**Kick-off: joint actuator for the space arm**

The space robot arm group needs a flanged electric rotary actuator, with its own brake and position sensing, to drive one arm joint. We will build 20 a year.

**Performance**
- 3.5 N m continuous at 180 deg/s (30 rpm), 8.3 N m peak, both directions, unlimited turns. The arm carries the home and limit switches.
- 28 V supply. The arm's motor bridge gives 3 A at most. Continuous running may draw 30 W.
- With power off, hold 10 N m at the output. Brake wear must be measurable without dismantling.
- Resolve output position to 0.01 degree. Lost motion: 5 arc minutes at most. Loss of the main position sensor must not stop the motor from turning.
- The output takes 300 N from the side, at the middle of its teeth, and a 300 N pull.

**Fit**
- Host face: 44 mm H7 bore and four M4 bolts on a 67 mm square.
- The joint's slit clamping hub has an involute bore: module 0.4, 18 teeth, 20 degrees. It lies 3 to 12 mm ahead of the mounting face.
- Leads leave toward the mounting side, power apart from signals. Drive electronics are remote. A damaged lead must be replaceable without soldering inside the unit.
- One M5 point for the bonding strap.
- Body within a 125 mm circle about the axis and 105 mm behind the mounting face. Mass: 2.2 kg at most, without free leads.

**Environment**
- Vacuum, -40 to 80 °C, launch vibration of 0.04 g²/Hz. Low-outgassing materials; trapped air must escape during ascent.

**Resources**
We have CNC turning and milling, grinding, sheet-metal work, welding and clean assembly. Regular suppliers cover castings, forgings, mouldings, printed parts, gears, heat treatment, coatings, electronics and catalogue components.

## Design

## What the joint must carry

Continuous output power is 3.5 N m × 3.14 rad/s = 11 W. The side load acts 7.5 mm ahead of the mounting face, so its moment depends on how far back the output bearings sit. Vacuum rules out ordinary grease and rubbing seals. The temperature range matters as much as the torque: every bearing seat sees about 60 K of change either way from the workshop.

## One axis, one reduction

| Choice | Alternative | Why it loses |
|---|---|---|
| Motor, gear and brake in line | Motor beside the gear | A bare 60 mm stator beside a bare 50 mm gear ring reaches 85 mm from the output axis; the limit is 62.5 |
| Geared motor | Direct drive | 8.3 N m is 24 times the 0.345 N m this motor gives at 3 A |
| Strain wave gear | Two-stage planetary | 0.05 mm of play at 20 mm radius is already 8.6 arc minutes |
| Ratio 50:1 | 30:1 | With this winding and 60% efficiency, peak torque needs 4 A; the limit is 3 |
| Ratio 50:1 | 100:1 | With this winding, back-EMF is 0.115 × 314 = 36 V, above the supply |
| Brake on the motor shaft | Brake on the output | Holding 10 N m with the same linings needs 855 N of springs instead of 22 N |

From the front come output bearings, gear, motor, brake and resolver. The gear is a size 14 set with a short cup, 11 mm long.

## Torque, current and voltage

The motor has 12 slots, 8 poles and a constant of 0.115 N m/A. I assume 60% gear efficiency.

- Rated: 3.5 / (50 × 0.6) = 0.117 N m, or 1.0 A.
- Peak: 8.3 / (50 × 0.6) = 0.277 N m, or 2.4 A.
- At 1500 rpm, back-EMF is 0.115 × 157 = 18 V. Two phases of 0.8 ohm add 1.6 V at rated load.
- Input: 11 / 0.6 + 1.6 W of copper loss + 2.6 W for the brake = about 23 W.

Cold grease will lower the efficiency, so the -40 °C case needs a test.

## An output that takes a side load

A back-to-back pair of 71903 bearings is centred 10 mm behind the mounting face. The moment is 300 × 17.5 = 5.25 N m. With load centres 18 mm apart, the front bearing carries 300 × 26.5 / 18 = 442 N.

The toothed output is a separate hardened piece, bonded into the shaft and crossed by a 3 mm hardened pin. It must stand more than the 10 N m to be held with the power off: a brake that closes on a moving arm passes on 17 N m at friction 0.4, or 17 / 0.6 = 28 N m with gear friction. There the pin sees 28000 / 9 / 7.07 = 440 MPa in shear. The rear bearing's inner ring covers the pin and keeps it captive.

The weakest section is the 6 mm neck. At the same 28 N m, torsion gives 660 MPa and bending 300 × 12 / 21.2 = 170 MPa, or 1156 MPa combined. That calls for 420 hardened to a yield of about 1350 MPa.

## Keeping seats true from -40 to 80 °C

An aluminium seat for the 30 mm output bearings would change by about 0.024 mm against the steel over 60 K; titanium changes by 0.003 mm. Steel housings would also be stable, but would turn about 0.7 kg of titanium into 1.2 kg and break the mass limit. The flange and barrel are therefore titanium.

The gear ring itself centres the barrel: 2 mm of it sits in the flange and 2 mm in the barrel. In flange and barrel alike, ring seat and bearing bore are ground in one setting.

The stator sits in aluminium, which spreads its heat. The price is at the 64 mm joint to the barrel, where the metals differ by about 0.06 mm over 60 K. Hot, the spigot can press; cold, it has play and the screws hold it.

A clamped pair of 718/8 bearings locates the rotor both ways. Its 45 N preload lifts off at about 127 N, or 70 g on 0.19 kg. A spring-loaded 688 floats at the rear.

## Holding with the power off

Three 7.3 N springs press the armature against a disc with two linings of 19.5 mm mean radius. At friction 0.3, torque is 22 × 2 × 0.3 × 0.0195 = 0.257 N m, or 12.9 N m at the output. With springs 5% weak and a 0.3 mm gap it is 11.5 N m. At friction 0.4 the brake alone gives 17 N m. Gear friction adds to that: at 60% efficiency it slips only at 28 N m, above the gear's momentary limit of 24 N m. Linings with a narrower friction range or a stronger gear are needed, unless tests show a back-driving efficiency above 17 / 24 = 71%.

The coil takes 28² / 49 = 16 W to release, then 2.6 W to hold. Its pull is estimated at 93 N over the new 0.2 mm gap and 67 N at 0.3 mm. A small plate on top of the housing covers a port for a feeler gauge.

## Sensing and leads

A 12-bit resolver on the motor shaft gives 360 / (4096 × 50) = 0.0018 degree at the output. Three Hall latches are to commutate the motor if it fails; their board and wires are drawn, but the latches aren't in the model yet.

Power and signal leads have separate terminal blocks. Their sockets are bonded into the lead clamps, and internal plugs rise through a window to meet them. A new clamp, with its two leads, plugs in once the terminal cover is off. No wire crosses a turning joint.

## Making twenty sets

At this volume I use bar, plate and sheet, with no dedicated forming tools.

| Pieces | Material | Process and its demand on shape |
|---|---|---|
| Front flange, barrel | Titanium grade 2 | Turn, mill, grind; paired seats reachable in one setting |
| Motor and rear housings | Aluminium 6061-T6 | Turn and mill; pads reachable from outside |
| Rear cover | Aluminium 6061-T6 | Turn and drill |
| Terminal covers, lead clamps | Aluminium 6061-T6 | Mill; rounded pockets |
| Output shaft, output spline, motor shaft | Stainless 420 | Turn and grind; reliefs for wheel or hob |
| Bearing plate, bearing clamps | Stainless 420 | Turn and drill; plate notched by milling, clamps ground on both faces |
| Retainer, locknut, shaft spacers, end washer, brake hub and spacers | Stainless 303 | Turn from bar; mill the nut's flats and the hub's square |
| Rotor yoke, brake body | Stainless 430 | Turn and mill; magnetic |
| Brake armature | Stainless 430 | Laser-cut, drill, grind, nickel-plate |
| Rotor sleeve | Stainless 304 | Turn and bore in one chucking |
| Brake disc and plate, thin washers, inspection cover | Stainless 304 | Laser-cut; brake plate ground |
| Brake springs | Stainless 304 | Coil; sort by fitted load |
| Laminations | Electrical steel M400-50A | Laser-cut, deburr, bond |
| Hall board, insulator | FR4, PET | Board making; laser-cut film |

Gear set, bearings, resolver, magnets, linings, coil, connectors and fasteners are bought. Gear and bearings use PFPE vacuum grease.

## Closing and reopening it

1. Build stator, rotor, brake magnet and output as separate groups.
2. Clamp the front motor bearings in the barrel and join the motor housing. Fit stator, rotor and bearing plate from the rear, then the wave generator from the front.
3. Mesh cup and ring in the open. Bring flange and barrel together while turning the rotor slowly, so that the wave generator enters last.
4. Stand the unit on its flange and build the brake. Add rear housing and resolver.
5. Tighten the shaft nut against a key in the shaft's end, so that neither brake nor gear takes the torque. Set the resolver and close the rear cover.
6. Mate the plugs in the open, then fit the terminal covers.

Three sunk screws hold the rear housing while its cover is off. Brake wear is corrected by regrinding the three spacers as a set.

## Verdict against the brief

- **Rated and peak torque, speed:** met by the motor, by calculation, at 1.0 A and 2.4 A; gear life, cold drag and motor heating in vacuum to be tested.
- **Turning range:** met; there are no stops or crossing wires.
- **Supply and power:** about 23 W of the 30 W at the assumed efficiency, but not shown at -40 °C. There the gear must keep about 45% to stay within 30 W, and 48% to give peak torque at 3 A; otherwise its grease must change.
- **Holding torque:** met, 11.5 N m at the wear limit; the gear's overload when the brake closes on a moving arm stays open.
- **Wear check:** met; only the port's small plate comes off.
- **Position resolution:** met, 0.0018 degree. The sensor does not see gear wind-up.
- **Lost motion:** to be tested.
- **Sensor fallback:** open until the Hall latches are chosen and placed on their board.
- **Side load:** 1156 MPa at the neck, against a yield of about 1350 MPa; fatigue at neck and tooth roots to be worked out, bearing rating and stiffness to be tested.
- **Pull:** to be tested. The 100 N preload lifts off at about 283 N, so one bearing row just unloads at 300 N. A pair with 110 N, which lifts off at about 311 N, should be ordered instead.
- **Envelope:** met, a 110 mm circle over the terminal blocks and 94.5 mm behind the face.
- **Mass:** met by estimate. I budgeted 1.8 kg; the groups add up to 1.9 kg.
- **Host interfaces:** met: 43.98 mm h6 pilot for the 44 mm H7 bore, M4 holes on a 67 mm square, 18 teeth from 3 to 12 mm ahead of the face. Two M4 holes have only about 37 mm behind them before the screws of the lead clamps, so they need a short key.
- **Leads and strap:** met; the M5 thread for the strap is in the side of the rear housing.
- **Temperature, vacuum, venting and vibration:** to be tested. Air leaves through the 0.2 mm gap round the output nut. The blind threads have no such way out yet and need vented screws.

design.py (build123d, millimetres) builds the pieces and their assembly, and ends with product, the parts list, where each made piece names the folder of its shop programs. Its other words: bodies: what moves as one, the first standing still; joins: how the copies of a body hold; joints: a tree, each at 0 in the pose drawn; after: joints that move first; flexible: thin and springy; stops: copies that meet at the end of a range; couples: gears, screws, belts and cables; springs: their two ends; cables: drawn only; order: each copy with the way it comes from, and how far; show: about six seconds of the product at work; stands: false if it is held, hung or bolted down; mounted: what a wall, door or bench holds; part_of: the larger machine; in_place: wound, tied or threaded where it sits; yearly: how many are made in a year; spec: the ratings, loads, sizes and flows of such a product; drives: what moves each axis; unit: two parts of one bought reducer or screw; tolerances: datums, sizes and fits that matter, by piece. Part 1 of 2:

FILE: design.py
"""Flanged rotary joint actuator for vacuum service: brushless motor, brake, resolver and 50:1 strain wave gear."""
from math import acos, cos, degrees, hypot, pi, radians, sin, tan

from build123d import *


# Round pieces have their axis along z, front to rear. A station (_AT) is a distance behind the mounting face.
# A turned profile lists (diameter, z) or (diameter, z, chamfer). Angles start on the far side and rise over the top.

# ---- Shop sizes
EDGE = 0.3  # broken edge and lead-in
FIT = 0.02  # play of a plain spigot, off the shaft; the pilots that centre the gear and the rotor are H6/h6 at their nominal size
CLAMP_GAP = 0.3  # left under a clamp, so that it bears on the bearing alone
BLEND = 3.5  # root of a pad
PITCH = {2: 0.4, 2.5: 0.45, 3: 0.5, 5: 0.8}
CLEAR = {2: 2.4, 2.5: 2.7, 3: 3.4, 4: 4.5}
COUNTERSINK = 4.5  # for ISO 10642 M2
FINE_PITCH, THREAD_RELIEF = 0.5, 1.3
RELIEF_W, RELIEF_DEEP = 0.8, 0.2  # run-out of the grinding wheel
DOWEL_D, DOWEL_L, DOWEL_HOLE, DOWEL_PLAY = 2, 6, 3.5, 0.1
KEY_W, KEY_L, KEY_SEAT, KEY_TOP = 2, 4, 1.2, 1  # section and seats to DIN 6885

# ---- Outside
FLANGE_W, FLANGE_T, FLANGE_CORNER = 80, 4.5, 6.5
MOUNT_SQUARE, MOUNT_BOLT = 67, 4  # four M4 bolts of the host
PILOT_D, PILOT_H = 44, 2.5  # pilot for an H7 bore of the host
COLLAR_D, BARREL_AT = 79.5, 14
BARREL_D, BARREL_L = 79, 29
HOUSING_D, HOUSING_L = 81, 18
REAR_D, REAR_L = 82, 19
COVER_T = 4
HOUSING_AT = BARREL_AT + BARREL_L
REAR_AT = HOUSING_AT + HOUSING_L
COVER_AT = REAR_AT + REAR_L
AXIS_H = REAR_D / 2
BODY_PCD, FLANGE_SCREWS, FLANGE_SINK_D, FLANGE_SINK = 71, (45, 135, 225, 315), 6.5, 3.5
COVER_PCD, COVER_SCREWS = 75, (8, 60, 120, 172, 240, 300)  # unevenly spaced
SIDE_PAD_H, SIDE_PAD_TOP, SIDE_PAD_BOTTOM, SIDE_HOLE_Y, SIDE_THREAD, SIDE_SINK = 41.5, 6.5, -14.5, -5, 5, 6.5
TOP_PAD_H, TOP_PAD_W, TOP_PAD_L = 41.5, 28, 9
LID_T, LID_SCREWS = 0.5, 22.5
PORT_W, PORT_L, PORT_Z, PORT_DEEP = 4, 15, 13, 8.5

# ---- Terminal blocks
POWER_SIDE, SIGNAL_SIDE = 148, 32
PAD_H, PAD_W = 42.5, 36
BOX_AT, BOX_L, BOX_W, BOX_H, BOX_CHAMFER, SEAM = 44.5, 12.5, 24.5, 11.5, 2, 0.5
EAR_T, EAR_SCREWS = 1.5, 31.5
CLAMP_T, CLAMP_LIFT, CLAMP_SCREWS, CLAMP_SCREW_H = 1.3, 0.2, 20, 3.3
SPOUT_L, SPOUT_W, SPOUT_H, LEAD_H, LEAD_D = 6.7, 11, 6.6, 4, 3
BOX_WALL, BOX_ROOM_W, POCKET_R, WINDOW_DEEP = 1.2, 15.5, 2.2, 8
POTTING_W, POTTING_H, POTTING_L, MOUTH_W, MOUTH_H = 8, 5, 7, 7, 4
SHELL_L, SHELL_W, SHELL_H, SHELL_PLAY, BAY_W, BAY_R, FAN_OUT = 3, 15, 7, 0.25, 13.2, 1.3, 0.5  # holds the sockets
SOCKET_L, SOCKET_H, SOCKET_WALL, PLUG_L, PLUG_NOSE, PLUG_KEY = 3.7, 2.4, 0.4, 3, 2.2, 0.6
CONNECTORS = {  # side, ways, pitch, lower (-1) or upper (1) row, middle across
    "Motor": (POWER_SIDE, 4, 2, -1, -0.8), "Brake": (POWER_SIDE, 2, 1.25, 1, 3.6),
    "Resolver": (SIGNAL_SIDE, 6, 1.25, 1, 0), "Hall": (SIGNAL_SIDE, 5, 1.25, -1, -1.7), "Sensor": (SIGNAL_SIDE, 2, 1.25, -1, 3.6)}
CHANNEL_W, CHANNEL_H, CHANNEL_START = 17, 38, 4
POWER_WIRE, SIGNAL_WIRE, WIRE_BEND, WIRE_RUN = 1.1, 0.8, 3.1, 33.2  # 22 and 26 AWG in ETFE, bend in diameters, height in a channel
SOCKET_AT = BOX_AT + FAN_OUT
PLUG_AT = SOCKET_AT + SOCKET_L

# ---- Output: a matched pair of angular contact bearings back to back, clamped solid in both rings; their load lines meet the axis 18 apart
SPLINE_MODULE, SPLINE_TEETH, SPLINE_L, SPLINE_BACKLASH = 0.4, 18, 9, 0.01  # 20 degree involute, for a slit clamping hub of the host
RETAINER_D, NOSE_D, OUTPUT_AT = 39, 16, -3
SHANK_D, SHANK_L, CROSS_PIN_D, CROSS_PIN_Z, CROSS_PIN_L = 9, 21, 3, 15.5, 16
CROSS_PIN_OVER = 0.01  # an oversize m6 pin, 0.002 to 0.018 tight in the H7 hole of shaft and spline
NECK_D, NECK_R, NECK_ENDS = 6, 1.5, (SPLINE_L + 1.5, SPLINE_L + 7.5)  # room for the hob to run out
OUT_BEARING = (17, 30, 7, 20.9, 26.1)  # 71903: bore, outside, width, inner ring, outer ring's bore
NUT_THREAD, NUT_D, NUT_FLATS, NUT_NOSE, NUT_L = 12, 21, 19, 2.2, 6
RETAINER_L, RETAINER_PCD, LABYRINTH, FACE_T = 4.5, 34.5, 0.2, 1
OUT_LIP_D, OUT_CLAMP_T, CLAMP_PLAY = 27, 2.5, 0.2
OUT_SHOULDER_D, OUT_SHOULDER_L, OUT_FLANGE_L = 20.5, 0.7, 5.5
OUT_BEARING_AT = OUTPUT_AT + NUT_L
OUT_CLAMP_AT = OUT_BEARING_AT + 2 * OUT_BEARING[2]

# ---- Strain wave gear, size 14 with a short cup. Bearings, cup and ring all stand in the flange; the barrel is centred on the ring itself.
RATIO = 50  # 100 and 102 teeth
RING_D, RING_T, RING_PCD, GEAR_L, MESH_D = 50, 4.5, 44, 11, 36.4
CUP_BOSS_D, CUP_BOSS_T, CUP_BORE, CUP_PCD, CUP_WASHER_T = 23, 2, 11, 17, 1
GENERATOR_D, END_WASHER_D, END_WASHER_T = 35, 10, 2
GEAR_ROOM_D, GEAR_CASE_D, RING_SEAT, GEAR_RELIEF = 39, 55, 2, 0.5
LEAD_IN_L, LEAD_IN_PLAY = 6, 0.1  # this spigot of the flange only guides the barrel until the ring finds its seat in it
SIX, CUP_SCREWS = range(0, 360, 60), range(0, 360, 40)
CUP_AT = OUT_CLAMP_AT + OUT_FLANGE_L
RING_AT = CUP_AT + GEAR_L - RING_T

# ---- Barrel
BARREL_BORE, BARREL_FLOOR_Z, BARREL_HUB_D = 63, 26, 20
LIP_D, LIP_T, SPIGOT_L, HOUSING_SPIGOT_D = 14, 1, 2.5, 64
TURNS_POCKET = (35, 59, 2.3)  # room for the end turns: inside, outside, depth
HEAD_POCKET = (5.8, 2.9)  # room for the heads of the ring's screws
BARREL_SCREWS, BARREL_SINK_D, BARREL_SINK = (0, 90, 180, 270), 6, 5
FRONT_DOWEL, MIDDLE_DOWEL, REAR_DOWEL, PLATE_DOWEL, BRAKE_DOWEL = 292.5, 247.5, 330, 90, 270

# ---- Motor. A clamped face-to-face pair holds the rotor both ways: its 45 N of preload lift off at 127 N, or 70 g.
# The rear bearing floats; its spring stays between 6 and 24 N over all the tolerances of the housings.
FRONT_BEARING, BEARING = (8, 16, 4, 10.6, 13.4), (8, 16, 5, 10.6, 11)  # 718/8 and 688
MOTOR_CLAMP_D, MOTOR_CLAMP_T, MOTOR_CLAMP_PCD, MOTOR_CLAMP_SCREWS = 30, 2, 23.5, (45, 135, 225, 315)
SPACER_D, SPACER_T = 10, 2.5
THRUST_D, THRUST_BORE, THRUST_T = 15.7, 11.5, 0.5
WAVE_D, WAVE_BORE, WAVE_STRIP, WAVE_TURNS, WAVES, WAVE_H = 15.5, 12.6, 0.2, 3, 3.5, 3  # 11 N/mm, 690 MPa as fitted
STATOR_D, STATOR_BORE, SLOTS, POLES, SHEETS, SHEET_T = 60, 34.8, 12, 8, 32, 0.5
TOOTH_W, SLOT_OPENING, SLOT_INNER_R, SLOT_OUTER_R = 4.5, 2, 18.6, 26.5
STATOR_KEY, STATOR_KEY_W, STATOR_KEY_R, STATOR_KEY_PLAY = 270, 3, 31, 0.2  # a tab on each sheet lies in a keyway of the housing
INSULATION_T, INSULATION_D, INSULATION_BORE = 0.2, 57, 36
COIL_INNER_R, COIL_OUTER_R, COIL_T, END_TURN, LINK_RING = 19.2, 25.5, 2.4, 2.8, (25, 27.8, 2)
STATOR_AT, STATOR_STOP_D, BOND = 41.5, 58, 0.1
STATOR_TURN = SIGNAL_SIDE % (360 / SLOTS)  # a tooth under each Hall latch
YOKE_FLATS, YOKE_SEAT_D, YOKE_RIM, YOKE_RECESS, MAGNET_L, MAGNET_W = 27, 10, 0.8, (21.5, 5.3), 17, 11
SLEEVE_D, SLEEVE_WALL, SLEEVE_LEAD_IN = 34, 0.5, 0.2
SHAFT_COLLAR_D, SHAFT_COLLAR_L, SHAFT_THREAD, SHAFT_THREAD_L = 13, 2, 6, 4.8
HEX_FLATS, HEX_DEEP, HEX_PILOT, HEX_MOUTH = 3.05, 3, (3.1, 3.6), 3.7  # a 3 mm ISO 2936 key holds the shaft against its nut
FRONT_BEARING_AT = RING_AT + RING_T + SPACER_T
SHOULDER_AT = FRONT_BEARING_AT + 2 * FRONT_BEARING[2]
SHAFT_AT = RING_AT + CLAMP_GAP
STACK_L = SHEETS * SHEET_T
MAGNET_D = SLEEVE_D - 2 * SLEEVE_WALL - BOND

# ---- Bearing plate and Hall board
REAR_SPIGOT_D, REAR_SPIGOT_L, REGISTER = 69, 3, 0.06
PLATE_D, PLATE_T, PLATE_SPIGOT_L, PLATE_PCD, NOTCH_H = 68.5, 2, 1.5, 64.5, 26.5
PLATE_HUB_D, PLATE_HUB_L, REAR_BEARING_AT, PLATE_DOWEL_PROUD = 20, 1.5, 61.5, 1.2
BOARD_T, FILM_T, BOARD_INNER_R, BOARD_OUTER_R, BOARD_ARC = 0.8, 0.3, 10.5, 25, 190
BOARD_TAIL_W, BOARD_TAIL_H, BOARD_PAD_H, BOARD_PITCH, BOARD_PCD, BOARD_SCREW_ANGLE = 12, 32.2, 30.7, 2, 28, 80
LUG_T, LUG_L, LUG_TURN = 0.4, 7.5, 85  # case bond under one screw of the plate
HALL_R, HALL_STEP = 15.3, 30  # 120 electrical degrees apart
PLATE_FLANGE_AT = REAR_AT + REAR_SPIGOT_L
PLATE_AT = PLATE_FLANGE_AT - PLATE_SPIGOT_L
BOARD_SCREWS = (SIGNAL_SIDE - BOARD_SCREW_ANGLE, SIGNAL_SIDE + BOARD_SCREW_ANGLE)

# At 24 V and 120 C the coil (240 ampere-turns, the bearing plate as part of its yoke) pulls 93 N over the new gap and 67 N at the wear limit of 0.3.
BRAKE_D, BRAKE_BORE, BRAKE_L, BRAKE_GAP, BRAKE_PCD = 58, 13.5, 7.5, 0.2, 51
RESIDUAL_GAP = 0.1  # the inner pole stands back, so that remanence holds the armature with 2 N only
COIL_GROOVE, LEAD_SLOT_W = (31, 44, 6), 4  # inside, outside, depth
BRAKE_SCREWS, BRAKE_SPRINGS, BRAKE_DOWEL_PROUD = (0, 120, 240), (60, 180, 300), 2
SPRING_D, SPRING_WIRE, SPRING_COILS, SPRING_FREE, SPRING_POCKET = 4.5, 0.6, 5, 7.6, (4.7, 5.5)
ARMATURE_T, ARMATURE_BORE, FIXED_T, FIXED_HOLE = 2, 19, 1.5, 2.9
DISC_D, DISC_T, LINING_BORE, LINING_T = 44, 1, 34, 0.5
GUIDE_D, GUIDE_HOLE, GUIDE_SEAT, GUIDE_SPIGOT = 5, 5.2, (4, 2.3), (3.9, 2)
HUB_D, HUB_L, SQUARE_W, SQUARE_R, SQUARE_L, SQUARE_PLAY, SQUARE_LEAD_IN, HUB_TAIL = 12.5, 11, 14, 2.5, 4.5, 0.2, 0.8, 3.5
BRAKE_AT = PLATE_FLANGE_AT + PLATE_T
ARMATURE_AT = BRAKE_AT + BRAKE_L + BRAKE_GAP
DISC_AT = ARMATURE_AT + ARMATURE_T + LINING_T
FIXED_AT = DISC_AT + DISC_T + LINING_T
GUIDE_L = FIXED_AT - BRAKE_AT - BRAKE_L
SPRING_L = SPRING_POCKET[1] + BRAKE_GAP
THRUST_AT = REAR_BEARING_AT + BEARING[2]
WAVE_SEAT_AT = THRUST_AT + THRUST_T + WAVE_H
HUB_AT = THRUST_AT + 2 * SPACER_T
BRAKE_KEY_AT = DISC_AT + (DISC_T - KEY_L) / 2

# ---- Resolver (size 15, frameless), rear housing and cover
RESOLVER_D, RESOLVER_FLANGE, RESOLVER_BODY_D, RESOLVER_L, RESOLVER_BORE = 37, 4, 34, 7, 21
RESOLVER_ROTOR_D, RESOLVER_ROTOR_L, RESOLVER_LOBE = 20.2, 6, 0.8
CLEAT_PCD, CLEATS, CLEAT, CLEAT_GAP = 43, (90, 210, 330), (5, 8, 1), 0.15  # heel, flange, height of each
REAR_STEP_D, REAR_STEP_Z, REAR_LIP, COVER_BORE, COVER_SPIGOT_L, BOSS_D = 60, 16.5, 1.5, 64, 3.5, 50
REAR_SCREWS, REAR_SINK_D, REAR_SINK = (52, 128, 270), 4.3, 3  # sunk under the cover's rim, they hold the housing while the cover is off
WIRE_SLOT = (10, 26, 33.8)  # passes the resolver's plug: width, inner and outer end
DOME_D, DOME_SIDE, DOME_TOP_D, DOME_H, DOME_WALL = 67, 8, 47, 14.5, 1.5
RESOLVER_AT = HUB_AT + HUB_L
SHAFT_NUT_AT = RESOLVER_AT + RESOLVER_ROTOR_L
RESOLVER_KEY_AT = RESOLVER_AT - 0.5
CLEAT_AT = RESOLVER_AT + RESOLVER_FLANGE - CLEAT[2]

# ---- Turned profiles
RETAINER_SEAT_AT, GEAR_ROOM_AT, FLANGE_END = RETAINER_L - PILOT_H, OUT_CLAMP_AT - CLAMP_GAP, RING_AT + RING_SEAT
FLANGE_OUTSIDE = [
    (PILOT_D - FIT, -PILOT_H, 0.5), (PILOT_D - FIT, 0), (COLLAR_D, 0), (COLLAR_D, BARREL_AT, EDGE),
    (BARREL_BORE - LEAD_IN_PLAY, BARREL_AT), (BARREL_BORE - LEAD_IN_PLAY, BARREL_AT + LEAD_IN_L, 0.5),
    (GEAR_CASE_D, BARREL_AT + LEAD_IN_L), (GEAR_CASE_D, FLANGE_END, 0.5)]
FLANGE_INSIDE = [
    (RETAINER_D, -PILOT_H, EDGE), (RETAINER_D, RETAINER_SEAT_AT), (OUT_LIP_D, RETAINER_SEAT_AT), (OUT_LIP_D, OUT_BEARING_AT),
    (OUT_BEARING[1], OUT_BEARING_AT), (OUT_BEARING[1], GEAR_ROOM_AT, EDGE), (GEAR_ROOM_D, GEAR_ROOM_AT), (GEAR_ROOM_D, RING_AT, EDGE),
    (RING_D, RING_AT), (RING_D, FLANGE_END, EDGE)]

RETAINER_OUTSIDE = [(RETAINER_D - FIT, 0, 0.5), (RETAINER_D - FIT, RETAINER_L, EDGE)]
RETAINER_INSIDE = [(NOSE_D + 2 * LABYRINTH, 0), (NOSE_D + 2 * LABYRINTH, FACE_T), (NUT_D + 1, FACE_T), (NUT_D + 1, RETAINER_L)]

JOURNAL_Z, JOURNAL_END_Z, OUT_FACE_Z = NUT_L + CLAMP_GAP, OUT_CLAMP_AT - OUTPUT_AT, CUP_AT - OUTPUT_AT
OUTPUT_L = OUT_FACE_Z + CUP_BOSS_T - 0.2
OUTPUT_OUTSIDE = [
    (NUT_THREAD, 0, 0.4), (NUT_THREAD, JOURNAL_Z), (OUT_BEARING[0], JOURNAL_Z, EDGE), (OUT_BEARING[0], JOURNAL_END_Z),
    (OUT_SHOULDER_D, JOURNAL_END_Z), (OUT_SHOULDER_D, JOURNAL_END_Z + OUT_SHOULDER_L),
    (CUP_BOSS_D, JOURNAL_END_Z + OUT_SHOULDER_L, EDGE), (CUP_BOSS_D, OUT_FACE_Z, EDGE),
    (CUP_BORE, OUT_FACE_Z), (CUP_BORE, OUTPUT_L, EDGE)]
OUTPUT_INSIDE = [(SHANK_D, 0, EDGE), (SHANK_D, OUTPUT_L)]
OUTPUT_GROOVES = [  # diameter, front edge, width
    (NUT_THREAD - 0.8, JOURNAL_Z - THREAD_RELIEF, THREAD_RELIEF), (OUT_BEARING[0] - 2 * RELIEF_DEEP, JOURNAL_END_Z - RELIEF_W, RELIEF_W)]

SPLINE_D = SPLINE_MODULE * (SPLINE_TEETH + 2)
SPLINE_OUTSIDE = [(SPLINE_D, 0, 0.6), (SPLINE_D, NECK_ENDS[1]), (SHANK_D - FIT, NECK_ENDS[1]), (SHANK_D - FIT, SPLINE_L + SHANK_L, 0.5)]

NUT_OUTSIDE = [(NOSE_D, 0, EDGE), (NOSE_D, NUT_NOSE), (NUT_D, NUT_NOSE), (NUT_D, NUT_L)]

RING_SEAT_Z, WEB_Z = RING_AT + RING_T - RING_SEAT - BARREL_AT, RING_AT + RING_T + GEAR_RELIEF - BARREL_AT
CLAMP_FLOOR_Z, LIP_Z = FRONT_BEARING_AT + CLAMP_GAP - BARREL_AT, SHOULDER_AT - BARREL_AT
BARREL_HUB_Z = LIP_Z + LIP_T
BARREL_OUTSIDE = [(BARREL_D, 0, EDGE), (BARREL_D, BARREL_L, EDGE)]
BARREL_FRONT = [
    (BARREL_BORE, 0, 0.5), (BARREL_BORE, RING_SEAT_Z), (RING_D, RING_SEAT_Z, EDGE), (RING_D, WEB_Z),
    (MOTOR_CLAMP_D + CLAMP_PLAY, WEB_Z, EDGE), (MOTOR_CLAMP_D + CLAMP_PLAY, CLAMP_FLOOR_Z),
    (FRONT_BEARING[1], CLAMP_FLOOR_Z, EDGE), (FRONT_BEARING[1], LIP_Z), (LIP_D, LIP_Z)]
BARREL_REAR = [
    (LIP_D, BARREL_HUB_Z), (BARREL_HUB_D, BARREL_HUB_Z, EDGE), (BARREL_HUB_D, BARREL_FLOOR_Z),
    (HOUSING_SPIGOT_D, BARREL_FLOOR_Z), (HOUSING_SPIGOT_D, BARREL_L, EDGE)]

HOUSING_END_Z, STATOR_Z = HOUSING_L + REAR_SPIGOT_L, STATOR_AT - HOUSING_AT
HOUSING_OUTSIDE = [
    (HOUSING_SPIGOT_D, -SPIGOT_L, EDGE), (HOUSING_SPIGOT_D, 0), (HOUSING_D, 0), (HOUSING_D, HOUSING_L),
    (REAR_SPIGOT_D - REGISTER, HOUSING_L), (REAR_SPIGOT_D - REGISTER, HOUSING_END_Z, EDGE)]
HOUSING_INSIDE = [(STATOR_STOP_D, -SPIGOT_L), (STATOR_STOP_D, STATOR_Z), (STATOR_D, STATOR_Z), (STATOR_D, HOUSING_END_Z, EDGE)]

SHOULDER_Z, COLLAR_Z = SHOULDER_AT - SHAFT_AT, STATOR_AT + MAGNET_L - SHAFT_AT
REAR_SHOULDER_Z, SHAFT_THREAD_Z = REAR_BEARING_AT - SHAFT_AT, SHAFT_NUT_AT - THREAD_RELIEF - SHAFT_AT
REAR_JOURNAL_Z = REAR_SHOULDER_Z + BEARING[2]  # beyond it the shaft is eased, and the bearing slides over the keyed seats
SHAFT_L = SHAFT_THREAD_Z + SHAFT_THREAD_L
SHAFT_OUTSIDE = [
    (BEARING[0], 0, EDGE), (BEARING[0], SHOULDER_Z), (YOKE_SEAT_D - FIT, SHOULDER_Z, EDGE), (YOKE_SEAT_D - FIT, COLLAR_Z),
    (SHAFT_COLLAR_D, COLLAR_Z), (SHAFT_COLLAR_D, COLLAR_Z + SHAFT_COLLAR_L, EDGE),
    (YOKE_SEAT_D, COLLAR_Z + SHAFT_COLLAR_L), (YOKE_SEAT_D, REAR_SHOULDER_Z), (BEARING[0], REAR_SHOULDER_Z),
    (BEARING[0], REAR_JOURNAL_Z), (BEARING[0] - FIT, REAR_JOURNAL_Z + EDGE),
    (BEARING[0] - FIT, SHAFT_THREAD_Z, EDGE), (SHAFT_THREAD, SHAFT_THREAD_Z), (SHAFT_THREAD, SHAFT_L, 0.4)]
SHAFT_GROOVES = [
    (BEARING[0] - 2 * RELIEF_DEEP, SHOULDER_Z - RELIEF_W, RELIEF_W), (YOKE_SEAT_D - 2 * RELIEF_DEEP, COLLAR_Z - RELIEF_W, RELIEF_W),
    (BEARING[0] - 2 * RELIEF_DEEP, REAR_SHOULDER_Z, RELIEF_W), (SHAFT_THREAD - 0.8, SHAFT_THREAD_Z, THREAD_RELIEF)]
YOKE_KEY_AT = STATOR_AT + MAGNET_L / 2
KEYWAYS = [  # diameter, from, to
    (YOKE_SEAT_D, YOKE_KEY_AT - SHAFT_AT, YOKE_KEY_AT - SHAFT_AT + KEY_L), (BEARING[0], -KEY_W, KEY_L + 0.1),
    *[(BEARING[0], x - SHAFT_AT, x - SHAFT_AT + KEY_L) for x in (BRAKE_KEY_AT, RESOLVER_KEY_AT)]]

YOKE_L = YOKE_RIM + MAGNET_L
YOKE_OUTSIDE = [(MAGNET_D, 0), (MAGNET_D, YOKE_L)]
YOKE_INSIDE = [(YOKE_RECESS[0], 0, EDGE), YOKE_RECESS, (YOKE_SEAT_D, YOKE_RECESS[1]), (YOKE_SEAT_D, YOKE_L, EDGE)]

SLEEVE_OUTSIDE = [(SLEEVE_D, 0), (SLEEVE_D, MAGNET_L)]
SLEEVE_INSIDE = [(SLEEVE_D - 2 * SLEEVE_WALL, 0, SLEEVE_LEAD_IN), (SLEEVE_D - 2 * SLEEVE_WALL, MAGNET_L)]

PLATE_REAR_Z, PLATE_END_Z = PLATE_SPIGOT_L + PLATE_T, WAVE_SEAT_AT - CLAMP_GAP - PLATE_AT
PLATE_OUTSIDE = [
    (PLATE_HUB_D, -PLATE_HUB_L, EDGE), (PLATE_HUB_D, 0), (STATOR_D, 0, EDGE), (STATOR_D, PLATE_SPIGOT_L),
    (PLATE_D, PLATE_SPIGOT_L), (PLATE_D, PLATE_REAR_Z, EDGE), (PLATE_HUB_D - FIT, PLATE_REAR_Z), (PLATE_HUB_D - FIT, PLATE_END_Z, EDGE)]
PLATE_INSIDE = [(BEARING[1], -PLATE_HUB_L, EDGE), (BEARING[1], PLATE_END_Z, EDGE)]

WAVE_SEAT_Z, POLE_Z, POLE_STEP_D = WAVE_SEAT_AT - BRAKE_AT, BRAKE_L - RESIDUAL_GAP, (COIL_GROOVE[0] + COIL_GROOVE[1]) / 2
BRAKE_OUTSIDE = [(BRAKE_D, 0, EDGE), (BRAKE_D, BRAKE_L, EDGE)]
BRAKE_INSIDE = [
    (PLATE_HUB_D, 0, EDGE), (PLATE_HUB_D, WAVE_SEAT_Z), (BRAKE_BORE, WAVE_SEAT_Z), (BRAKE_BORE, POLE_Z), (POLE_STEP_D, POLE_Z), (POLE_STEP_D, BRAKE_L)]

GUIDE_OUTSIDE = [(GUIDE_SPIGOT[0], -GUIDE_SPIGOT[1], EDGE), (GUIDE_SPIGOT[0], 0), (GUIDE_D, 0), (GUIDE_D, GUIDE_L, EDGE)]
GUIDE_INSIDE = [(CLEAR[2.5], -GUIDE_SPIGOT[1]), (CLEAR[2.5], GUIDE_L)]

SQUARE_END_Z, SQUARE_BLANK_D = HUB_L - HUB_TAIL, SQUARE_W + 4
SQUARE_Z = SQUARE_END_Z - SQUARE_L
HUB_OUTSIDE = [
    (HUB_D, 0, EDGE), (HUB_D, SQUARE_Z), (SQUARE_BLANK_D, SQUARE_Z), (SQUARE_BLANK_D, SQUARE_END_Z - SQUARE_LEAD_IN),
    (HUB_D, SQUARE_END_Z), (HUB_D, HUB_L, EDGE)]
HUB_INSIDE = [(BEARING[0], 0, EDGE), (BEARING[0], HUB_L)]

RESOLVER_Z, BOSS_Z = RESOLVER_AT - REAR_AT, CLEAT_AT - REAR_AT
REAR_WALL_Z = RESOLVER_Z - REAR_LIP
REAR_OUTSIDE = [
    (REAR_D, 0), (REAR_D, REAR_L), (COVER_BORE - 0.1, REAR_L), (COVER_BORE - 0.1, REAR_L + COVER_SPIGOT_L, EDGE),
    (BOSS_D, REAR_L + COVER_SPIGOT_L), (BOSS_D, BOSS_Z, EDGE)]
REAR_FRONT = [(REAR_SPIGOT_D, 0, EDGE), (REAR_SPIGOT_D, REAR_STEP_Z), (REAR_STEP_D, REAR_STEP_Z), (REAR_STEP_D, REAR_WALL_Z), (RESOLVER_BODY_D, REAR_WALL_Z)]
REAR_BACK = [(RESOLVER_BODY_D, RESOLVER_Z), (RESOLVER_D, RESOLVER_Z), (RESOLVER_D, BOSS_Z, EDGE)]

COVER_OUTSIDE = [(REAR_D, 0, 0.4), (REAR_D, COVER_T, 0.5), (DOME_D, COVER_T), (DOME_D, DOME_SIDE), (DOME_TOP_D, DOME_H)]
COVER_INSIDE = [(COVER_BORE, 0, EDGE), (COVER_BORE, DOME_SIDE - 0.7), (DOME_TOP_D - 1, DOME_H - DOME_WALL), (0, DOME_H - DOME_WALL)]

# Depth of each blind thread
FLANGE_TAP, HOUSING_TAP, COVER_TAP, CUP_TAP, RING_TAP, END_TAP = 6.5, 7, 7.8, 3.8, 6.3, 5.5
M2_TAP, RETAINER_TAP, PAD_TAP, CLAMP_TAP = 4.7, 3.1, 4.2, 4.4


def polar(radius, angle):
    return radius * cos(radians(angle)), radius * sin(radians(angle))


def ring(pcd, angles, z=0):
    """Points on a pitch circle."""
    return [(*polar(pcd / 2, angle), z) for angle in angles]


def broken(corners):
    """The (diameter, z) points of a closed profile, with its chamfers put in."""
    points = []
    for before, here, after in zip(corners[-1:] + corners[:-1], corners, corners[1:] + corners[:1]):
        if len(here) == 2:
            points.append(here)
            continue
        for other in (before, after):
            share = here[2] / hypot((other[0] - here[0]) / 2, other[1] - here[1])
            points.append((here[0] + (other[0] - here[0]) * share, here[1] + (other[1] - here[1]) * share))
    return points


def half_section(outside, inside=None):
    """The sketch to revolve about z; without an inside the piece is solid."""
    inside = inside or [(0, outside[0][1]), (0, outside[-1][1])]
    with BuildSketch(Plane.XZ) as sketch:
        Polygon(*[(d / 2, z) for d, z in broken(outside + inside[::-1])][::-1], align=None)
    return sketch.sketch


def annulus(outside, inside, z=0):
    with BuildSketch(Plane.XY.offset(z)) as sketch:
        Circle(outside / 2)
        Circle(inside / 2, mode=Mode.SUBTRACT)
    return sketch.sketch


def drilled(d, depth):
    """A hole from each active location; a negative depth runs toward -z."""
    Cylinder(d / 2, abs(depth), align=(Align.CENTER, Align.CENTER, Align.MIN if depth > 0 else Align.MAX), mode=Mode.SUBTRACT)


def tapped(d, depth):
    """A blind thread, drilled 1.5 pitches deeper."""
    drilled(d, depth)
    drilled(d - PITCH[d], depth + 1.5 * PITCH[d] * (1 if depth > 0 else -1))


def countersunk(d, way=1):
    """A 90 degree cone of that diameter at each active location, along +z or -z."""
    Cone(d / 2, 0, d / 2, rotation=(90 - 90 * way, 0, 0), align=(Align.CENTER, Align.CENTER, Align.MIN), mode=Mode.SUBTRACT)


def grooved(grooves, outside):
    for d, z, width in grooves:
        extrude(annulus(outside, d, z), amount=width, mode=Mode.SUBTRACT)


def rounded(length, width, radius=POCKET_R):
    with BuildSketch() as sketch:
        RectangleRounded(length, width, radius)
    return sketch.sketch


def radial(angle, height, z):
    """A plane that faces outward at that angle: x runs rearward along the axis, y across."""
    return Plane((*polar(height, angle), z), x_dir=(0, 0, 1), z_dir=(*polar(1, angle), 0))


def pair(spacing, x=0):
    return [(x, -spacing / 2), (x, spacing / 2)]


def at_radius(sketch, radius):
    """The corners of a sketch that lie on that circle."""
    return [v for v in sketch.vertices() if abs(hypot(v.X, v.Y) - radius) < 1e-3 and abs(v.Y) > 1e-3]


# ---- Housings
def flange_outline():
    with BuildSketch() as sketch:
        Rectangle(FLANGE_W, FLANGE_W)
        chamfer(sketch.vertices(), FLANGE_CORNER)
    return sketch.sketch


def make_front_flange():
    with BuildPart() as part:
        extrude(flange_outline(), amount=FLANGE_T)
        extrude(annulus(COLLAR_D - 1, 1), amount=FLANGE_T, mode=Mode.SUBTRACT)
        drilled(RETAINER_D, FLANGE_T)
        revolve(half_section(FLANGE_OUTSIDE, FLANGE_INSIDE), Axis.Z)
        with GridLocations(MOUNT_SQUARE, MOUNT_SQUARE, 2, 2):
            drilled(CLEAR[MOUNT_BOLT], FLANGE_T)
            countersunk(CLEAR[MOUNT_BOLT] + 2 * EDGE)
        with Locations(ring(BODY_PCD, FLANGE_SCREWS)):
            drilled(CLEAR[3], BARREL_AT)
            drilled(FLANGE_SINK_D, FLANGE_SINK)
        with Locations(ring(RETAINER_PCD, SIX, RETAINER_SEAT_AT)):
            drilled(CLEAR[2], GEAR_ROOM_AT - RETAINER_SEAT_AT)
        with Locations(ring(RING_PCD, SIX, RING_AT)):
            tapped(3, -RING_TAP)
        with Locations(ring(BODY_PCD, [FRONT_DOWEL], BARREL_AT)):
            drilled(DOWEL_D + DOWEL_PLAY, -DOWEL_HOLE)
    return part.part


def make_bearing_retainer():
    """Closes the labyrinth, and is the nut of the screws that draw the output's outer rings against the lip of the flange."""
    with BuildPart() as part:
        revolve(half_section(RETAINER_OUTSIDE, RETAINER_INSIDE), Axis.Z)
        with Locations(ring(RETAINER_PCD, SIX, RETAINER_L)):
            tapped(2, -RETAINER_TAP)
    return part.part


def make_barrel():
    with BuildPart() as part:
        revolve(half_section(BARREL_OUTSIDE, BARREL_FRONT + BARREL_REAR), Axis.Z)
        extrude(annulus(TURNS_POCKET[1], TURNS_POCKET[0], BARREL_FLOOR_Z), amount=-TURNS_POCKET[2], mode=Mode.SUBTRACT)
        with Locations(ring(BODY_PCD, FLANGE_SCREWS)):
            tapped(3, FLANGE_TAP)
        with Locations(ring(BODY_PCD, BARREL_SCREWS)):
            drilled(CLEAR[3], BARREL_L)
            drilled(BARREL_SINK_D, BARREL_SINK)
        with Locations(ring(RING_PCD, SIX, WEB_Z)):
            drilled(*HEAD_POCKET)
        with Locations(ring(MOTOR_CLAMP_PCD, MOTOR_CLAMP_SCREWS, CLAMP_FLOOR_Z)):
            drilled(2, BARREL_FLOOR_Z - CLAMP_FLOOR_Z)
        with Locations(ring(BODY_PCD, [FRONT_DOWEL])):
            drilled(DOWEL_D, DOWEL_HOLE)
        with Locations(ring(BODY_PCD, [MIDDLE_DOWEL], BARREL_L)):
            drilled(DOWEL_D, -DOWEL_HOLE)
    return part.part


def housing_outline():
    with BuildSketch() as sketch:
        Circle(HOUSING_D / 2)
        for side in (POWER_SIDE, SIGNAL_SIDE):
            Rectangle(PAD_H, PAD_W, rotation=side, align=(Align.MIN, Align.CENTER))
        fillet(at_radius(sketch, HOUSING_D / 2), BLEND)
    return sketch.sketch


def slot_outline(angle, width, inner, outer, radius):
    """A radial slot with round corners."""
    with BuildSketch() as sketch:
        with Locations(polar((inner + outer) / 2, angle)):
            RectangleRounded(outer - inner, width, radius, rotation=angle)
    return sketch.sketch


CHANNEL = (CHANNEL_W, STATOR_D / 2 - 10, CHANNEL_H, BLEND)
NOTCH = (CHANNEL_W, NOTCH_H, PLATE_D / 2 + 6, BLEND)
WINDOW_Z = BOX_AT + BOX_L / 2 - HOUSING_AT
PLATE_DOWEL_HOLE, BRAKE_DOWEL_HOLE = (DOWEL_L - proud + 0.5 for proud in (PLATE_DOWEL_PROUD, BRAKE_DOWEL_PROUD))


def window_outline():
    """The room in a terminal cover, and the opening below it."""
    return rounded(BOX_L - 2 * BOX_WALL, BOX_ROOM_W)


def make_motor_housing():
    with BuildPart() as part:
        extrude(housing_outline(), amount=HOUSING_L)
        drilled(HOUSING_SPIGOT_D, HOUSING_L)
        revolve(half_section(HOUSING_OUTSIDE, HOUSING_INSIDE), Axis.Z)
        for side in (POWER_SIDE, SIGNAL_SIDE):
            extrude(Pos(0, 0, CHANNEL_START) * slot_outline(side, *CHANNEL), amount=HOUSING_END_Z, mode=Mode.SUBTRACT)
            pad = radial(side, PAD_H, WINDOW_Z)
            extrude(pad * window_outline(), amount=-WINDOW_DEEP, mode=Mode.SUBTRACT)
            with Locations(pad), Locations(pair(EAR_SCREWS)):
                tapped(2, -PAD_TAP)
        with Locations(ring(BODY_PCD, BARREL_SCREWS)):
            tapped(3, HOUSING_TAP)
        with Locations(ring(COVER_PCD, COVER_SCREWS, HOUSING_L)):
            tapped(3, -COVER_TAP)
        with Locations(ring(PLATE_PCD, SIX, HOUSING_END_Z) + ring(COVER_PCD, REAR_SCREWS, HOUSING_L)):
            tapped(2, -M2_TAP)
        with BuildSketch(Plane.XY.offset(-SPIGOT_L)):
            Rectangle(STATOR_KEY_R, STATOR_KEY_W, rotation=STATOR_KEY, align=(Align.MIN, Align.CENTER))
        extrude(amount=SPIGOT_L + HOUSING_END_Z, mode=Mode.SUBTRACT)
        with Locations(ring(BODY_PCD, [MIDDLE_DOWEL])):
            drilled(DOWEL_D + DOWEL_PLAY, DOWEL_HOLE)
        with Locations(ring(COVER_PCD, [REAR_DOWEL], HOUSING_L)):
            drilled(DOWEL_D, -DOWEL_HOLE)
        with Locations(ring(PLATE_PCD, [PLATE_DOWEL], HOUSING_END_Z)):
            drilled(DOWEL_D, -PLATE_DOWEL_HOLE)
    return part.part


def rear_outline(top_pad):
    with BuildSketch() as sketch:
        Circle(REAR_D / 2)
        Polygon((0, SIDE_PAD_BOTTOM), (4 - SIDE_PAD_H, SIDE_PAD_TOP + 4), (-SIDE_PAD_H, SIDE_PAD_TOP), (-SIDE_PAD_H, SIDE_PAD_BOTTOM), align=None)
        if top_pad:
            Rectangle(TOP_PAD_W, TOP_PAD_H, align=(Align.CENTER, Align.MIN))
        fillet(at_radius(sketch, REAR_D / 2), BLEND)
    return sketch.sketch


TOP_PAD_Z = REAR_L - TOP_PAD_L / 2


def port_outline():
    """The way for a feeler gauge to the gap of the brake."""
    with BuildSketch(radial(90, TOP_PAD_H, PORT_Z)) as sketch:
        SlotOverall(PORT_L, PORT_W, rotation=90)
    return sketch.sketch


def make_rear_housing():
    with BuildPart() as part:
        extrude(rear_outline(False), amount=REAR_L)
        extrude(Pos(0, 0, REAR_L - TOP_PAD_L) * rear_outline(True), amount=TOP_PAD_L)
        drilled(REAR_D - 2, REAR_L)
        revolve(half_section(REAR_OUTSIDE, REAR_FRONT + REAR_BACK), Axis.Z)
        extrude(Pos(0, 0, REAR_STEP_Z) * slot_outline(SIGNAL_SIDE, *WIRE_SLOT, POCKET_R), amount=BOSS_Z, mode=Mode.SUBTRACT)
        with Locations(ring(COVER_PCD, COVER_SCREWS)):
            drilled(CLEAR[3], REAR_L)
        with Locations(ring(COVER_PCD, REAR_SCREWS, REAR_L)):
            drilled(CLEAR[2], -REAR_L)
            drilled(REAR_SINK_D, -REAR_SINK)
        with Locations(ring(COVER_PCD, [REAR_DOWEL])):
            drilled(DOWEL_D + DOWEL_PLAY, DOWEL_HOLE)
        with Locations(ring(CLEAT_PCD, CLEATS, BOSS_Z)):
            drilled(2, REAR_WALL_Z - BOSS_Z)
        with Locations(radial(180, SIDE_PAD_H, REAR_L / 2)), Locations((0, SIDE_HOLE_Y)):
            drilled(SIDE_THREAD, -SIDE_PAD_H / 4)  # M5 for a bonding strap
            countersunk(SIDE_SINK, -1)
        top = radial(90, TOP_PAD_H, TOP_PAD_Z)
        extrude(port_outline(), amount=-PORT_DEEP, mode=Mode.SUBTRACT)
        with Locations(top), Locations(pair(LID_SCREWS)):
            tapped(2, -PAD_TAP)
    return part.part


def make_rear_cover():
    with BuildPart() as part:
        revolve(half_section(COVER_OUTSIDE + [(0, DOME_H)], COVER_INSIDE), Axis.Z)
        with Locations(ring(COVER_PCD, COVER_SCREWS)):
            drilled(CLEAR[3], COVER_T)
    return part.part


def make_inspection_cover():
    with BuildPart() as part:
        with BuildSketch():
            RectangleRounded(TOP_PAD_L, TOP_PAD_W, 0.5)
            with Locations(pair(LID_SCREWS)):
                Circle(CLEAR[2] / 2, mode=Mode.SUBTRACT)
        extrude(amount=LID_T)
    return part.part


# ---- Output
def make_output_shaft():
    with BuildPart() as part:
        revolve(half_section(OUTPUT_OUTSIDE, OUTPUT_INSIDE), Axis.Z)
        grooved(OUTPUT_GROOVES, CUP_BOSS_D)
        with Locations(ring(CUP_PCD, CUP_SCREWS, OUT_FACE_Z)):
            tapped(3, -CUP_TAP)
        with Locations(radial(90, CUP_BOSS_D / 2, CROSS_PIN_Z)):
            drilled(CROSS_PIN_D, -CUP_BOSS_D)
    return part.part


def tooth_gap():
    """One space between two involute teeth, centred on +x."""
    pitch_r = SPLINE_MODULE * SPLINE_TEETH / 2
    base_r, root_r, tip_r = pitch_r * cos(radians(20)), pitch_r - 1.25 * SPLINE_MODULE, SPLINE_D / 2 + 0.1

    def flank(r, side):
        roll = acos(min(base_r / r, 1))
        half = (pi * SPLINE_MODULE / 2 + SPLINE_BACKLASH) / (2 * pitch_r) + tan(roll) - roll - tan(radians(20)) + radians(20)
        return polar(r, side * degrees(half))

    with BuildSketch() as sketch:
        with BuildLine():
            for side in (1, -1):
                Line(flank(root_r, side), flank(base_r, side))
                ThreePointArc(flank(base_r, side), flank((base_r + tip_r) / 2, side), flank(tip_r, side))
            Line(flank(root_r, 1), flank(root_r, -1))
            Line(flank(tip_r, 1), flank(tip_r, -1))
        make_face()
    return sketch.sketch


def make_output_spline():
    """The bond beds it in the shaft; the hardened cross pin, tight in both, carries the torque without backlash."""
    with BuildPart() as part:
        revolve(half_section(SPLINE_OUTSIDE), Axis.Z)
        with BuildSketch(Plane.XZ):
            with Locations((NECK_D / 2 + NECK_R, sum(NECK_ENDS) / 2)):
                SlotCenterToCenter(NECK_ENDS[1] - NECK_ENDS[0], 2 * NECK_R, rotation=90)
        revolve(axis=Axis.Z, mode=Mode.SUBTRACT)
        with BuildSketch():
            with PolarLocations(0, SPLINE_TEETH, start_angle=180 / SPLINE_TEETH):
                add(tooth_gap())
        extrude(amount=NECK_ENDS[0], mode=Mode.SUBTRACT)
        with Locations(radial(90, SHANK_D, SPLINE_L + CROSS_PIN_Z)):
            drilled(CROSS_PIN_D, -2 * SHANK_D)
    return part.part


def make_locknut():
    with BuildPart() as part:
        revolve(half_section(NUT_OUTSIDE, [(NUT_THREAD, 0), (NUT_THREAD, NUT_L)]), Axis.Z)
        Box(NUT_D, NUT_FLATS, 2 * NUT_L, mode=Mode.INTERSECT)  # spanner flats
    return part.part


def make_output_bearing_clamp():
    with BuildPart() as part:
        extrude(annulus(GEAR_ROOM_D - CLAMP_PLAY, OUT_LIP_D), amount=OUT_CLAMP_T)
        with Locations(ring(RETAINER_PCD, SIX)):
            drilled(CLEAR[2], OUT_CLAMP_T)
    return part.part


def make_cup_washer():
    with BuildPart() as part:
        extrude(annulus(CUP_BOSS_D - 0.4, CUP_BORE), amount=CUP_WASHER_T)
        with Locations(ring(CUP_PCD, CUP_SCREWS)):
            drilled(CLEAR[3], CUP_WASHER_T)
    return part.part


def make_end_washer():
    with BuildPart() as part:
        extrude(annulus(END_WASHER_D, CLEAR[3]), amount=END_WASHER_T)
    return part.part


# ---- Motor
def stator_slots(lining=0):
    with BuildSketch() as sketch:
        Circle(SLOT_OUTER_R - lining)
        Circle(SLOT_INNER_R + lining, mode=Mode.SUBTRACT)
        with PolarLocations(SLOT_OUTER_R - 5, SLOTS):
            Rectangle(12, TOOTH_W + 2 * lining, mode=Mode.SUBTRACT)
        with PolarLocations(SLOT_INNER_R - 0.5, SLOTS, start_angle=180 / SLOTS):
            Rectangle(3, SLOT_OPENING)
    return sketch.sketch


def lamination_outline():
    slots = stator_slots()
    with BuildSketch() as sketch:
        Circle((STATOR_D - BOND) / 2)
        Rectangle(STATOR_KEY_R - STATOR_KEY_PLAY, STATOR_KEY_W - STATOR_KEY_PLAY, rotation=STATOR_KEY - STATOR_TURN, align=(Align.MIN, Align.CENTER))
        Circle(STATOR_BORE / 2, mode=Mode.SUBTRACT)
        add(slots, mode=Mode.SUBTRACT)
    return sketch.sketch


def make_stator_lamination():
    with BuildPart() as part:
        extrude(lamination_outline(), amount=SHEET_T)
    return part.part


def make_stator_insulation():
    """Epoxy, fused onto the slots and both ends of the deburred stack; outside, bore and the rim that seats are masked."""
    with BuildPart() as part:
        extrude(annulus(INSULATION_D, INSULATION_BORE, -INSULATION_T), amount=STACK_L + 2 * INSULATION_T)
        extrude(stator_slots(INSULATION_T), amount=2 * STACK_L, both=True, mode=Mode.SUBTRACT)
        extrude(lamination_outline(), amount=STACK_L, mode=Mode.SUBTRACT)
    return part.part


def make_stator_winding():
    """Four layers of 11 turns on each insulated tooth, linked in star behind the end turns: 0.115 N m an ampere, 0.8 ohm a phase."""
    with BuildPart() as part:
        with BuildSketch(*[radial(k * 360 / SLOTS, COIL_INNER_R, STACK_L / 2) for k in range(SLOTS)]):
            RectangleRounded(STACK_L + 2 * END_TURN, TOOTH_W + 2 * (INSULATION_T + COIL_T), COIL_T)
            Rectangle(STACK_L + 2 * INSULATION_T, TOOTH_W + 2 * INSULATION_T, mode=Mode.SUBTRACT)
        extrude(amount=COIL_OUTER_R - COIL_INNER_R)
        extrude(annulus(2 * LINK_RING[1], 2 * LINK_RING[0], STACK_L + END_TURN - 0.1), amount=-LINK_RING[2])
    return part.part


def make_temperature_sensor():
    with BuildPart() as part:
        Box(2, 2.3, 1.2, align=(Align.CENTER, Align.CENTER, Align.MIN))
    return part.part


def key_seat(d, start, end):
    with BuildSketch(radial(0, d / 2, (start + end) / 2)) as sketch:
        SlotOverall(end - start, KEY_W)
    return sketch.sketch


def keyway(d, length):
    with Locations((d / 2 + KEY_TOP, 0, 0)):
        Box(2 * KEY_TOP, KEY_W, length, align=(Align.MAX, Align.CENTER, Align.MIN), mode=Mode.SUBTRACT)


def make_motor_shaft():
    with BuildPart() as part:
        revolve(half_section(SHAFT_OUTSIDE), Axis.Z)
        grooved(SHAFT_GROOVES, SHAFT_COLLAR_D + 1)
        tapped(3, END_TAP)
        with Locations((0, 0, SHAFT_L)):
            drilled(HEX_PILOT[0], -HEX_PILOT[1])
            countersunk(HEX_MOUTH, -1)
        with BuildSketch(Plane.XY.offset(SHAFT_L)):
            RegularPolygon(HEX_FLATS / 2, 6, major_radius=False)
        extrude(amount=-HEX_DEEP, mode=Mode.SUBTRACT)
        for seat in KEYWAYS:
            extrude(key_seat(*seat), amount=-KEY_SEAT, mode=Mode.SUBTRACT)
    return part.part


def yoke_flats():
    """One flat for each magnet; the first lies over the key."""
    with BuildSketch(Plane.XY.offset(YOKE_L)) as sketch:
        RegularPolygon(YOKE_FLATS / 2, POLES, major_radius=False, rotation=180 / POLES)
    return sketch.sketch


def make_rotor_yoke():
    with BuildPart() as part:
        Cylinder(MAGNET_D / 2, YOKE_RIM, align=(Align.CENTER, Align.CENTER, Align.MIN))
        extrude(yoke_flats(), amount=-MAGNET_L)
        revolve(half_section(YOKE_OUTSIDE, YOKE_INSIDE), Axis.Z, mode=Mode.INTERSECT)
        keyway(YOKE_SEAT_D, YOKE_L)
    return part.part


def make_rotor_magnet():
    with BuildPart() as part:
        with BuildSketch():
            Circle(MAGNET_D / 2)
            with Locations(((YOKE_FLATS + BOND / 2) / 2, 0)):
                Rectangle(MAGNET_D, MAGNET_W, align=(Align.MIN, Align.CENTER), mode=Mode.INTERSECT)
        extrude(amount=MAGNET_L)
    return part.part


def make_rotor_sleeve():
    with BuildPart() as part:
        revolve(half_section(SLEEVE_OUTSIDE, SLEEVE_INSIDE), Axis.Z)
    return part.part


def make_shaft_spacer():
    """The front one is ground to suit, so that the wave generator stands flush with the mouth of the cup."""
    with BuildPart() as part:
        extrude(annulus(SPACER_D, BEARING[0] + 0.1), amount=SPACER_T)
    return part.part


def make_motor_bearing_clamp():
    with BuildPart() as part:
        extrude(annulus(MOTOR_CLAMP_D, LIP_D), amount=MOTOR_CLAMP_T)
        with Locations(ring(MOTOR_CLAMP_PCD, MOTOR_CLAMP_SCREWS)):
            drilled(CLEAR[2], MOTOR_CLAMP_T)
            countersunk(COUNTERSINK)
    return part.part


def make_thrust_washer():
    """Passes the wave spring's load to the outer ring, clear of the recessed shield."""
    with BuildPart() as part:
        extrude(annulus(THRUST_D, THRUST_BORE), amount=THRUST_T)
    return part.part


def make_bearing_plate():
    with BuildPart() as part:
        revolve(half_section(PLATE_OUTSIDE, PLATE_INSIDE), Axis.Z)
        for side in (POWER_SIDE, SIGNAL_SIDE):
            extrude(slot_outline(side, *NOTCH), amount=PLATE_REAR_Z, mode=Mode.SUBTRACT)
        with Locations(ring(PLATE_PCD, SIX)):
            drilled(CLEAR[2], PLATE_REAR_Z)
        with Locations(ring(BRAKE_PCD, BRAKE_SCREWS)):
            drilled(2.5, PLATE_REAR_Z)
        with Locations(ring(BOARD_PCD, BOARD_SCREWS)):
            drilled(2, PLATE_REAR_Z)
        with Locations(ring(PLATE_PCD, [PLATE_DOWEL], PLATE_SPIGOT_L)):
            drilled(DOWEL_D + DOWEL_PLAY, PLATE_DOWEL_PROUD + CLAMP_GAP)
        with Locations(ring(BRAKE_PCD, [BRAKE_DOWEL], PLATE_REAR_Z)):
            drilled(DOWEL_D + DOWEL_PLAY, -BRAKE_DOWEL_PROUD - CLAMP_GAP)
    return part.part

def board_outline(tail):
    """A sector round the bearing hub; the tail, along +x, reaches into the wire channel."""
    with BuildSketch() as sketch:
        Circle(BOARD_OUTER_R)
        Polygon((0, 0), *[polar(3 * BOARD_OUTER_R, k * BOARD_ARC / 4) for k in range(-2, 3)], align=None, mode=Mode.INTERSECT)
        if tail:
            Rectangle(BOARD_TAIL_H, BOARD_TAIL_W, align=(Align.MIN, Align.CENTER))
        Circle(BOARD_INNER_R, mode=Mode.SUBTRACT)
        fillet([v for v in sketch.vertices() if abs(v.Y) > 1], 1)
        with Locations(ring(BOARD_PCD, (-BOARD_SCREW_ANGLE, BOARD_SCREW_ANGLE))):
            Circle(1.1, mode=Mode.SUBTRACT)
    return sketch.sketch


def make_hall_board():
    with BuildPart() as part:
        extrude(board_outline(True), amount=BOARD_T)
    return part.part


def make_board_insulator():
    with BuildPart() as part:
        extrude(board_outline(False), amount=FILM_T)  # plain PET film, which is low-outgassing
    return part.part


# ---- Brake
LEAD_SLOT = (LEAD_SLOT_W, COIL_GROOVE[1] / 2 - 3, BRAKE_D / 2 + 3, 1.6)


def make_brake_body():
    with BuildPart() as part:
        revolve(half_section(BRAKE_OUTSIDE, BRAKE_INSIDE), Axis.Z)
        extrude(annulus(COIL_GROOVE[1], COIL_GROOVE[0], BRAKE_L), amount=-COIL_GROOVE[2], mode=Mode.SUBTRACT)
        extrude(Pos(0, 0, BRAKE_L) * slot_outline(POWER_SIDE, *LEAD_SLOT), amount=-COIL_GROOVE[2], mode=Mode.SUBTRACT)
        with Locations(ring(BRAKE_PCD, BRAKE_SCREWS, BRAKE_L)):
            drilled(CLEAR[2.5], -BRAKE_L)
            drilled(GUIDE_SEAT[0], -GUIDE_SEAT[1])
        with Locations(ring(BRAKE_PCD, [BRAKE_DOWEL])):
            drilled(DOWEL_D, BRAKE_DOWEL_HOLE)
        with Locations(ring(BRAKE_PCD, BRAKE_SPRINGS, BRAKE_L)):
            drilled(SPRING_POCKET[0], -SPRING_POCKET[1])
    return part.part


def make_brake_coil():
    with BuildPart() as part:
        extrude(annulus(COIL_GROOVE[1] - 2 * BOND, COIL_GROOVE[0] + 2 * BOND), amount=COIL_GROOVE[2] - 0.5)
    return part.part


def make_brake_armature():
    with BuildPart() as part:
        extrude(annulus(BRAKE_D, ARMATURE_BORE), amount=ARMATURE_T)
        with Locations(ring(BRAKE_PCD, BRAKE_SCREWS)):
            drilled(GUIDE_HOLE, ARMATURE_T)
    return part.part


def make_brake_plate():
    with BuildPart() as part:
        extrude(annulus(BRAKE_D, ARMATURE_BORE), amount=FIXED_T)
        with Locations(ring(BRAKE_PCD, BRAKE_SCREWS)):
            drilled(FIXED_HOLE, FIXED_T)
    return part.part


def square_outline(play=0):
    return rounded(SQUARE_W + play, SQUARE_W + play, SQUARE_R)


def make_brake_disc():
    with BuildPart() as part:
        with BuildSketch():
            Circle(DISC_D / 2)
            add(square_outline(SQUARE_PLAY), mode=Mode.SUBTRACT)
        extrude(amount=DISC_T)
    return part.part


def make_brake_hub():
    with BuildPart() as part:
        revolve(half_section(HUB_OUTSIDE, HUB_INSIDE), Axis.Z)
        extrude(square_outline(), amount=HUB_L, mode=Mode.INTERSECT)
        keyway(BEARING[0], HUB_L)
    return part.part


def make_brake_spacer():
    """Guides the armature. The three are ground as a set to the measured armature and lined disc, for the gap within 0.03, and again after wear."""
    with BuildPart() as part:
        revolve(half_section(GUIDE_OUTSIDE, GUIDE_INSIDE), Axis.Z)
    return part.part


def make_brake_spring():
    with BuildPart() as part:
        extrude(annulus(SPRING_D, SPRING_D - 2 * SPRING_WIRE), amount=SPRING_L)
    return part.part


# ---- Terminal blocks: x runs rearward, y across, z outward from the pad
def box_outline(bottom):
    """The chamfered end view of a terminal cover."""
    with BuildSketch() as sketch:
        with Locations((0, bottom)):
            Rectangle(BOX_W, BOX_H - bottom, align=(Align.CENTER, Align.MIN))
        chamfer(sketch.vertices().group_by(Axis.Y)[-1], BOX_CHAMFER)
    return sketch.sketch


def spout_outline():
    with BuildSketch() as sketch:
        with Locations((0, LEAD_H)):
            Rectangle(SPOUT_W, SPOUT_H)
        chamfer(sketch.vertices().group_by(Axis.Y)[-1], BOX_CHAMFER)
    return sketch.sketch


def oval(width, height, x):
    with BuildSketch(Plane.YZ.offset(x)) as sketch:
        with Locations((0, LEAD_H)):
            SlotOverall(width, height)
    return sketch.sketch


def shell_outline(width, height, radius, x):
    with BuildSketch(Plane.YZ.offset(x)) as sketch:
        with Locations((0, LEAD_H)):
            RectangleRounded(width, height, radius)
    return sketch.sketch


SHELL, BAY = (SHELL_W, SHELL_H, POCKET_R), (BAY_W, POTTING_H, BAY_R)
SHELL_ROOM_H = LEAD_H + SHELL_H / 2 + SHELL_PLAY


def make_terminal_cover():
    with BuildPart() as part:
        extrude(Plane.YZ * box_outline(0), amount=BOX_L)
        chamfer(part.faces().sort_by(Axis.X)[0].edges().sort_by(Axis.Z)[-3:], SEAM)
        Box(BOX_L, PAD_W, EAR_T, align=(Align.MIN, Align.CENTER, Align.MIN))
        extrude(Pos(BOX_L / 2, 0) * window_outline(), amount=BOX_H - BOX_WALL, mode=Mode.SUBTRACT)
        Box(BOX_L / 2, BOX_ROOM_W, SHELL_ROOM_H, align=(Align.MIN, Align.CENTER, Align.MIN), mode=Mode.SUBTRACT)
        with Locations(pair(EAR_SCREWS, BOX_L / 2)):
            drilled(CLEAR[2], EAR_T)
        with Locations(Plane.YZ), Locations([(y, CLAMP_SCREW_H) for _, y in pair(CLAMP_SCREWS)]):
            tapped(2, CLAMP_TAP)
    return part.part


def make_lead_clamp():
    """The backshell of two leads: their sockets are bonded in its shell, and face rearward over the window, open to the hand while the cover is off."""
    with BuildPart() as part:
        extrude(Plane.YZ * box_outline(CLAMP_LIFT), amount=-CLAMP_T)
        extrude(Plane.YZ * spout_outline(), amount=-CLAMP_T - SPOUT_L)
        chamfer(part.faces().sort_by(Axis.X)[0].edges(), SEAM)
        extrude(shell_outline(*SHELL, 0), amount=SHELL_L)
        extrude(shell_outline(*BAY, -FAN_OUT), amount=FAN_OUT + SHELL_L, mode=Mode.SUBTRACT)
        extrude(oval(POTTING_W, POTTING_H, 0), amount=-POTTING_L, mode=Mode.SUBTRACT)
        extrude(oval(MOUTH_W, MOUTH_H, 0), amount=-CLAMP_T - SPOUT_L, mode=Mode.SUBTRACT)
        with Locations(Plane.YZ), Locations([(y, CLAMP_SCREW_H) for _, y in pair(CLAMP_SCREWS)]):
            drilled(CLEAR[2], -CLAMP_T)
    return part.part


def make_lead_potting():
    """Poured round the etched, twisted wires; the step in the spout takes a pull, and the soft mouth keeps them off the metal."""
    with BuildPart() as part:
        extrude(shell_outline(*BAY, -FAN_OUT), amount=2 * FAN_OUT)
        extrude(oval(POTTING_W, POTTING_H, 0), amount=-POTTING_L)
        extrude(oval(MOUTH_W, MOUTH_H, 0), amount=-CLAMP_T - SPOUT_L)
        extrude(oval(2 * LEAD_D, LEAD_D, 0), amount=CLAMP_T + SPOUT_L, both=True, mode=Mode.SUBTRACT)
    return part.part
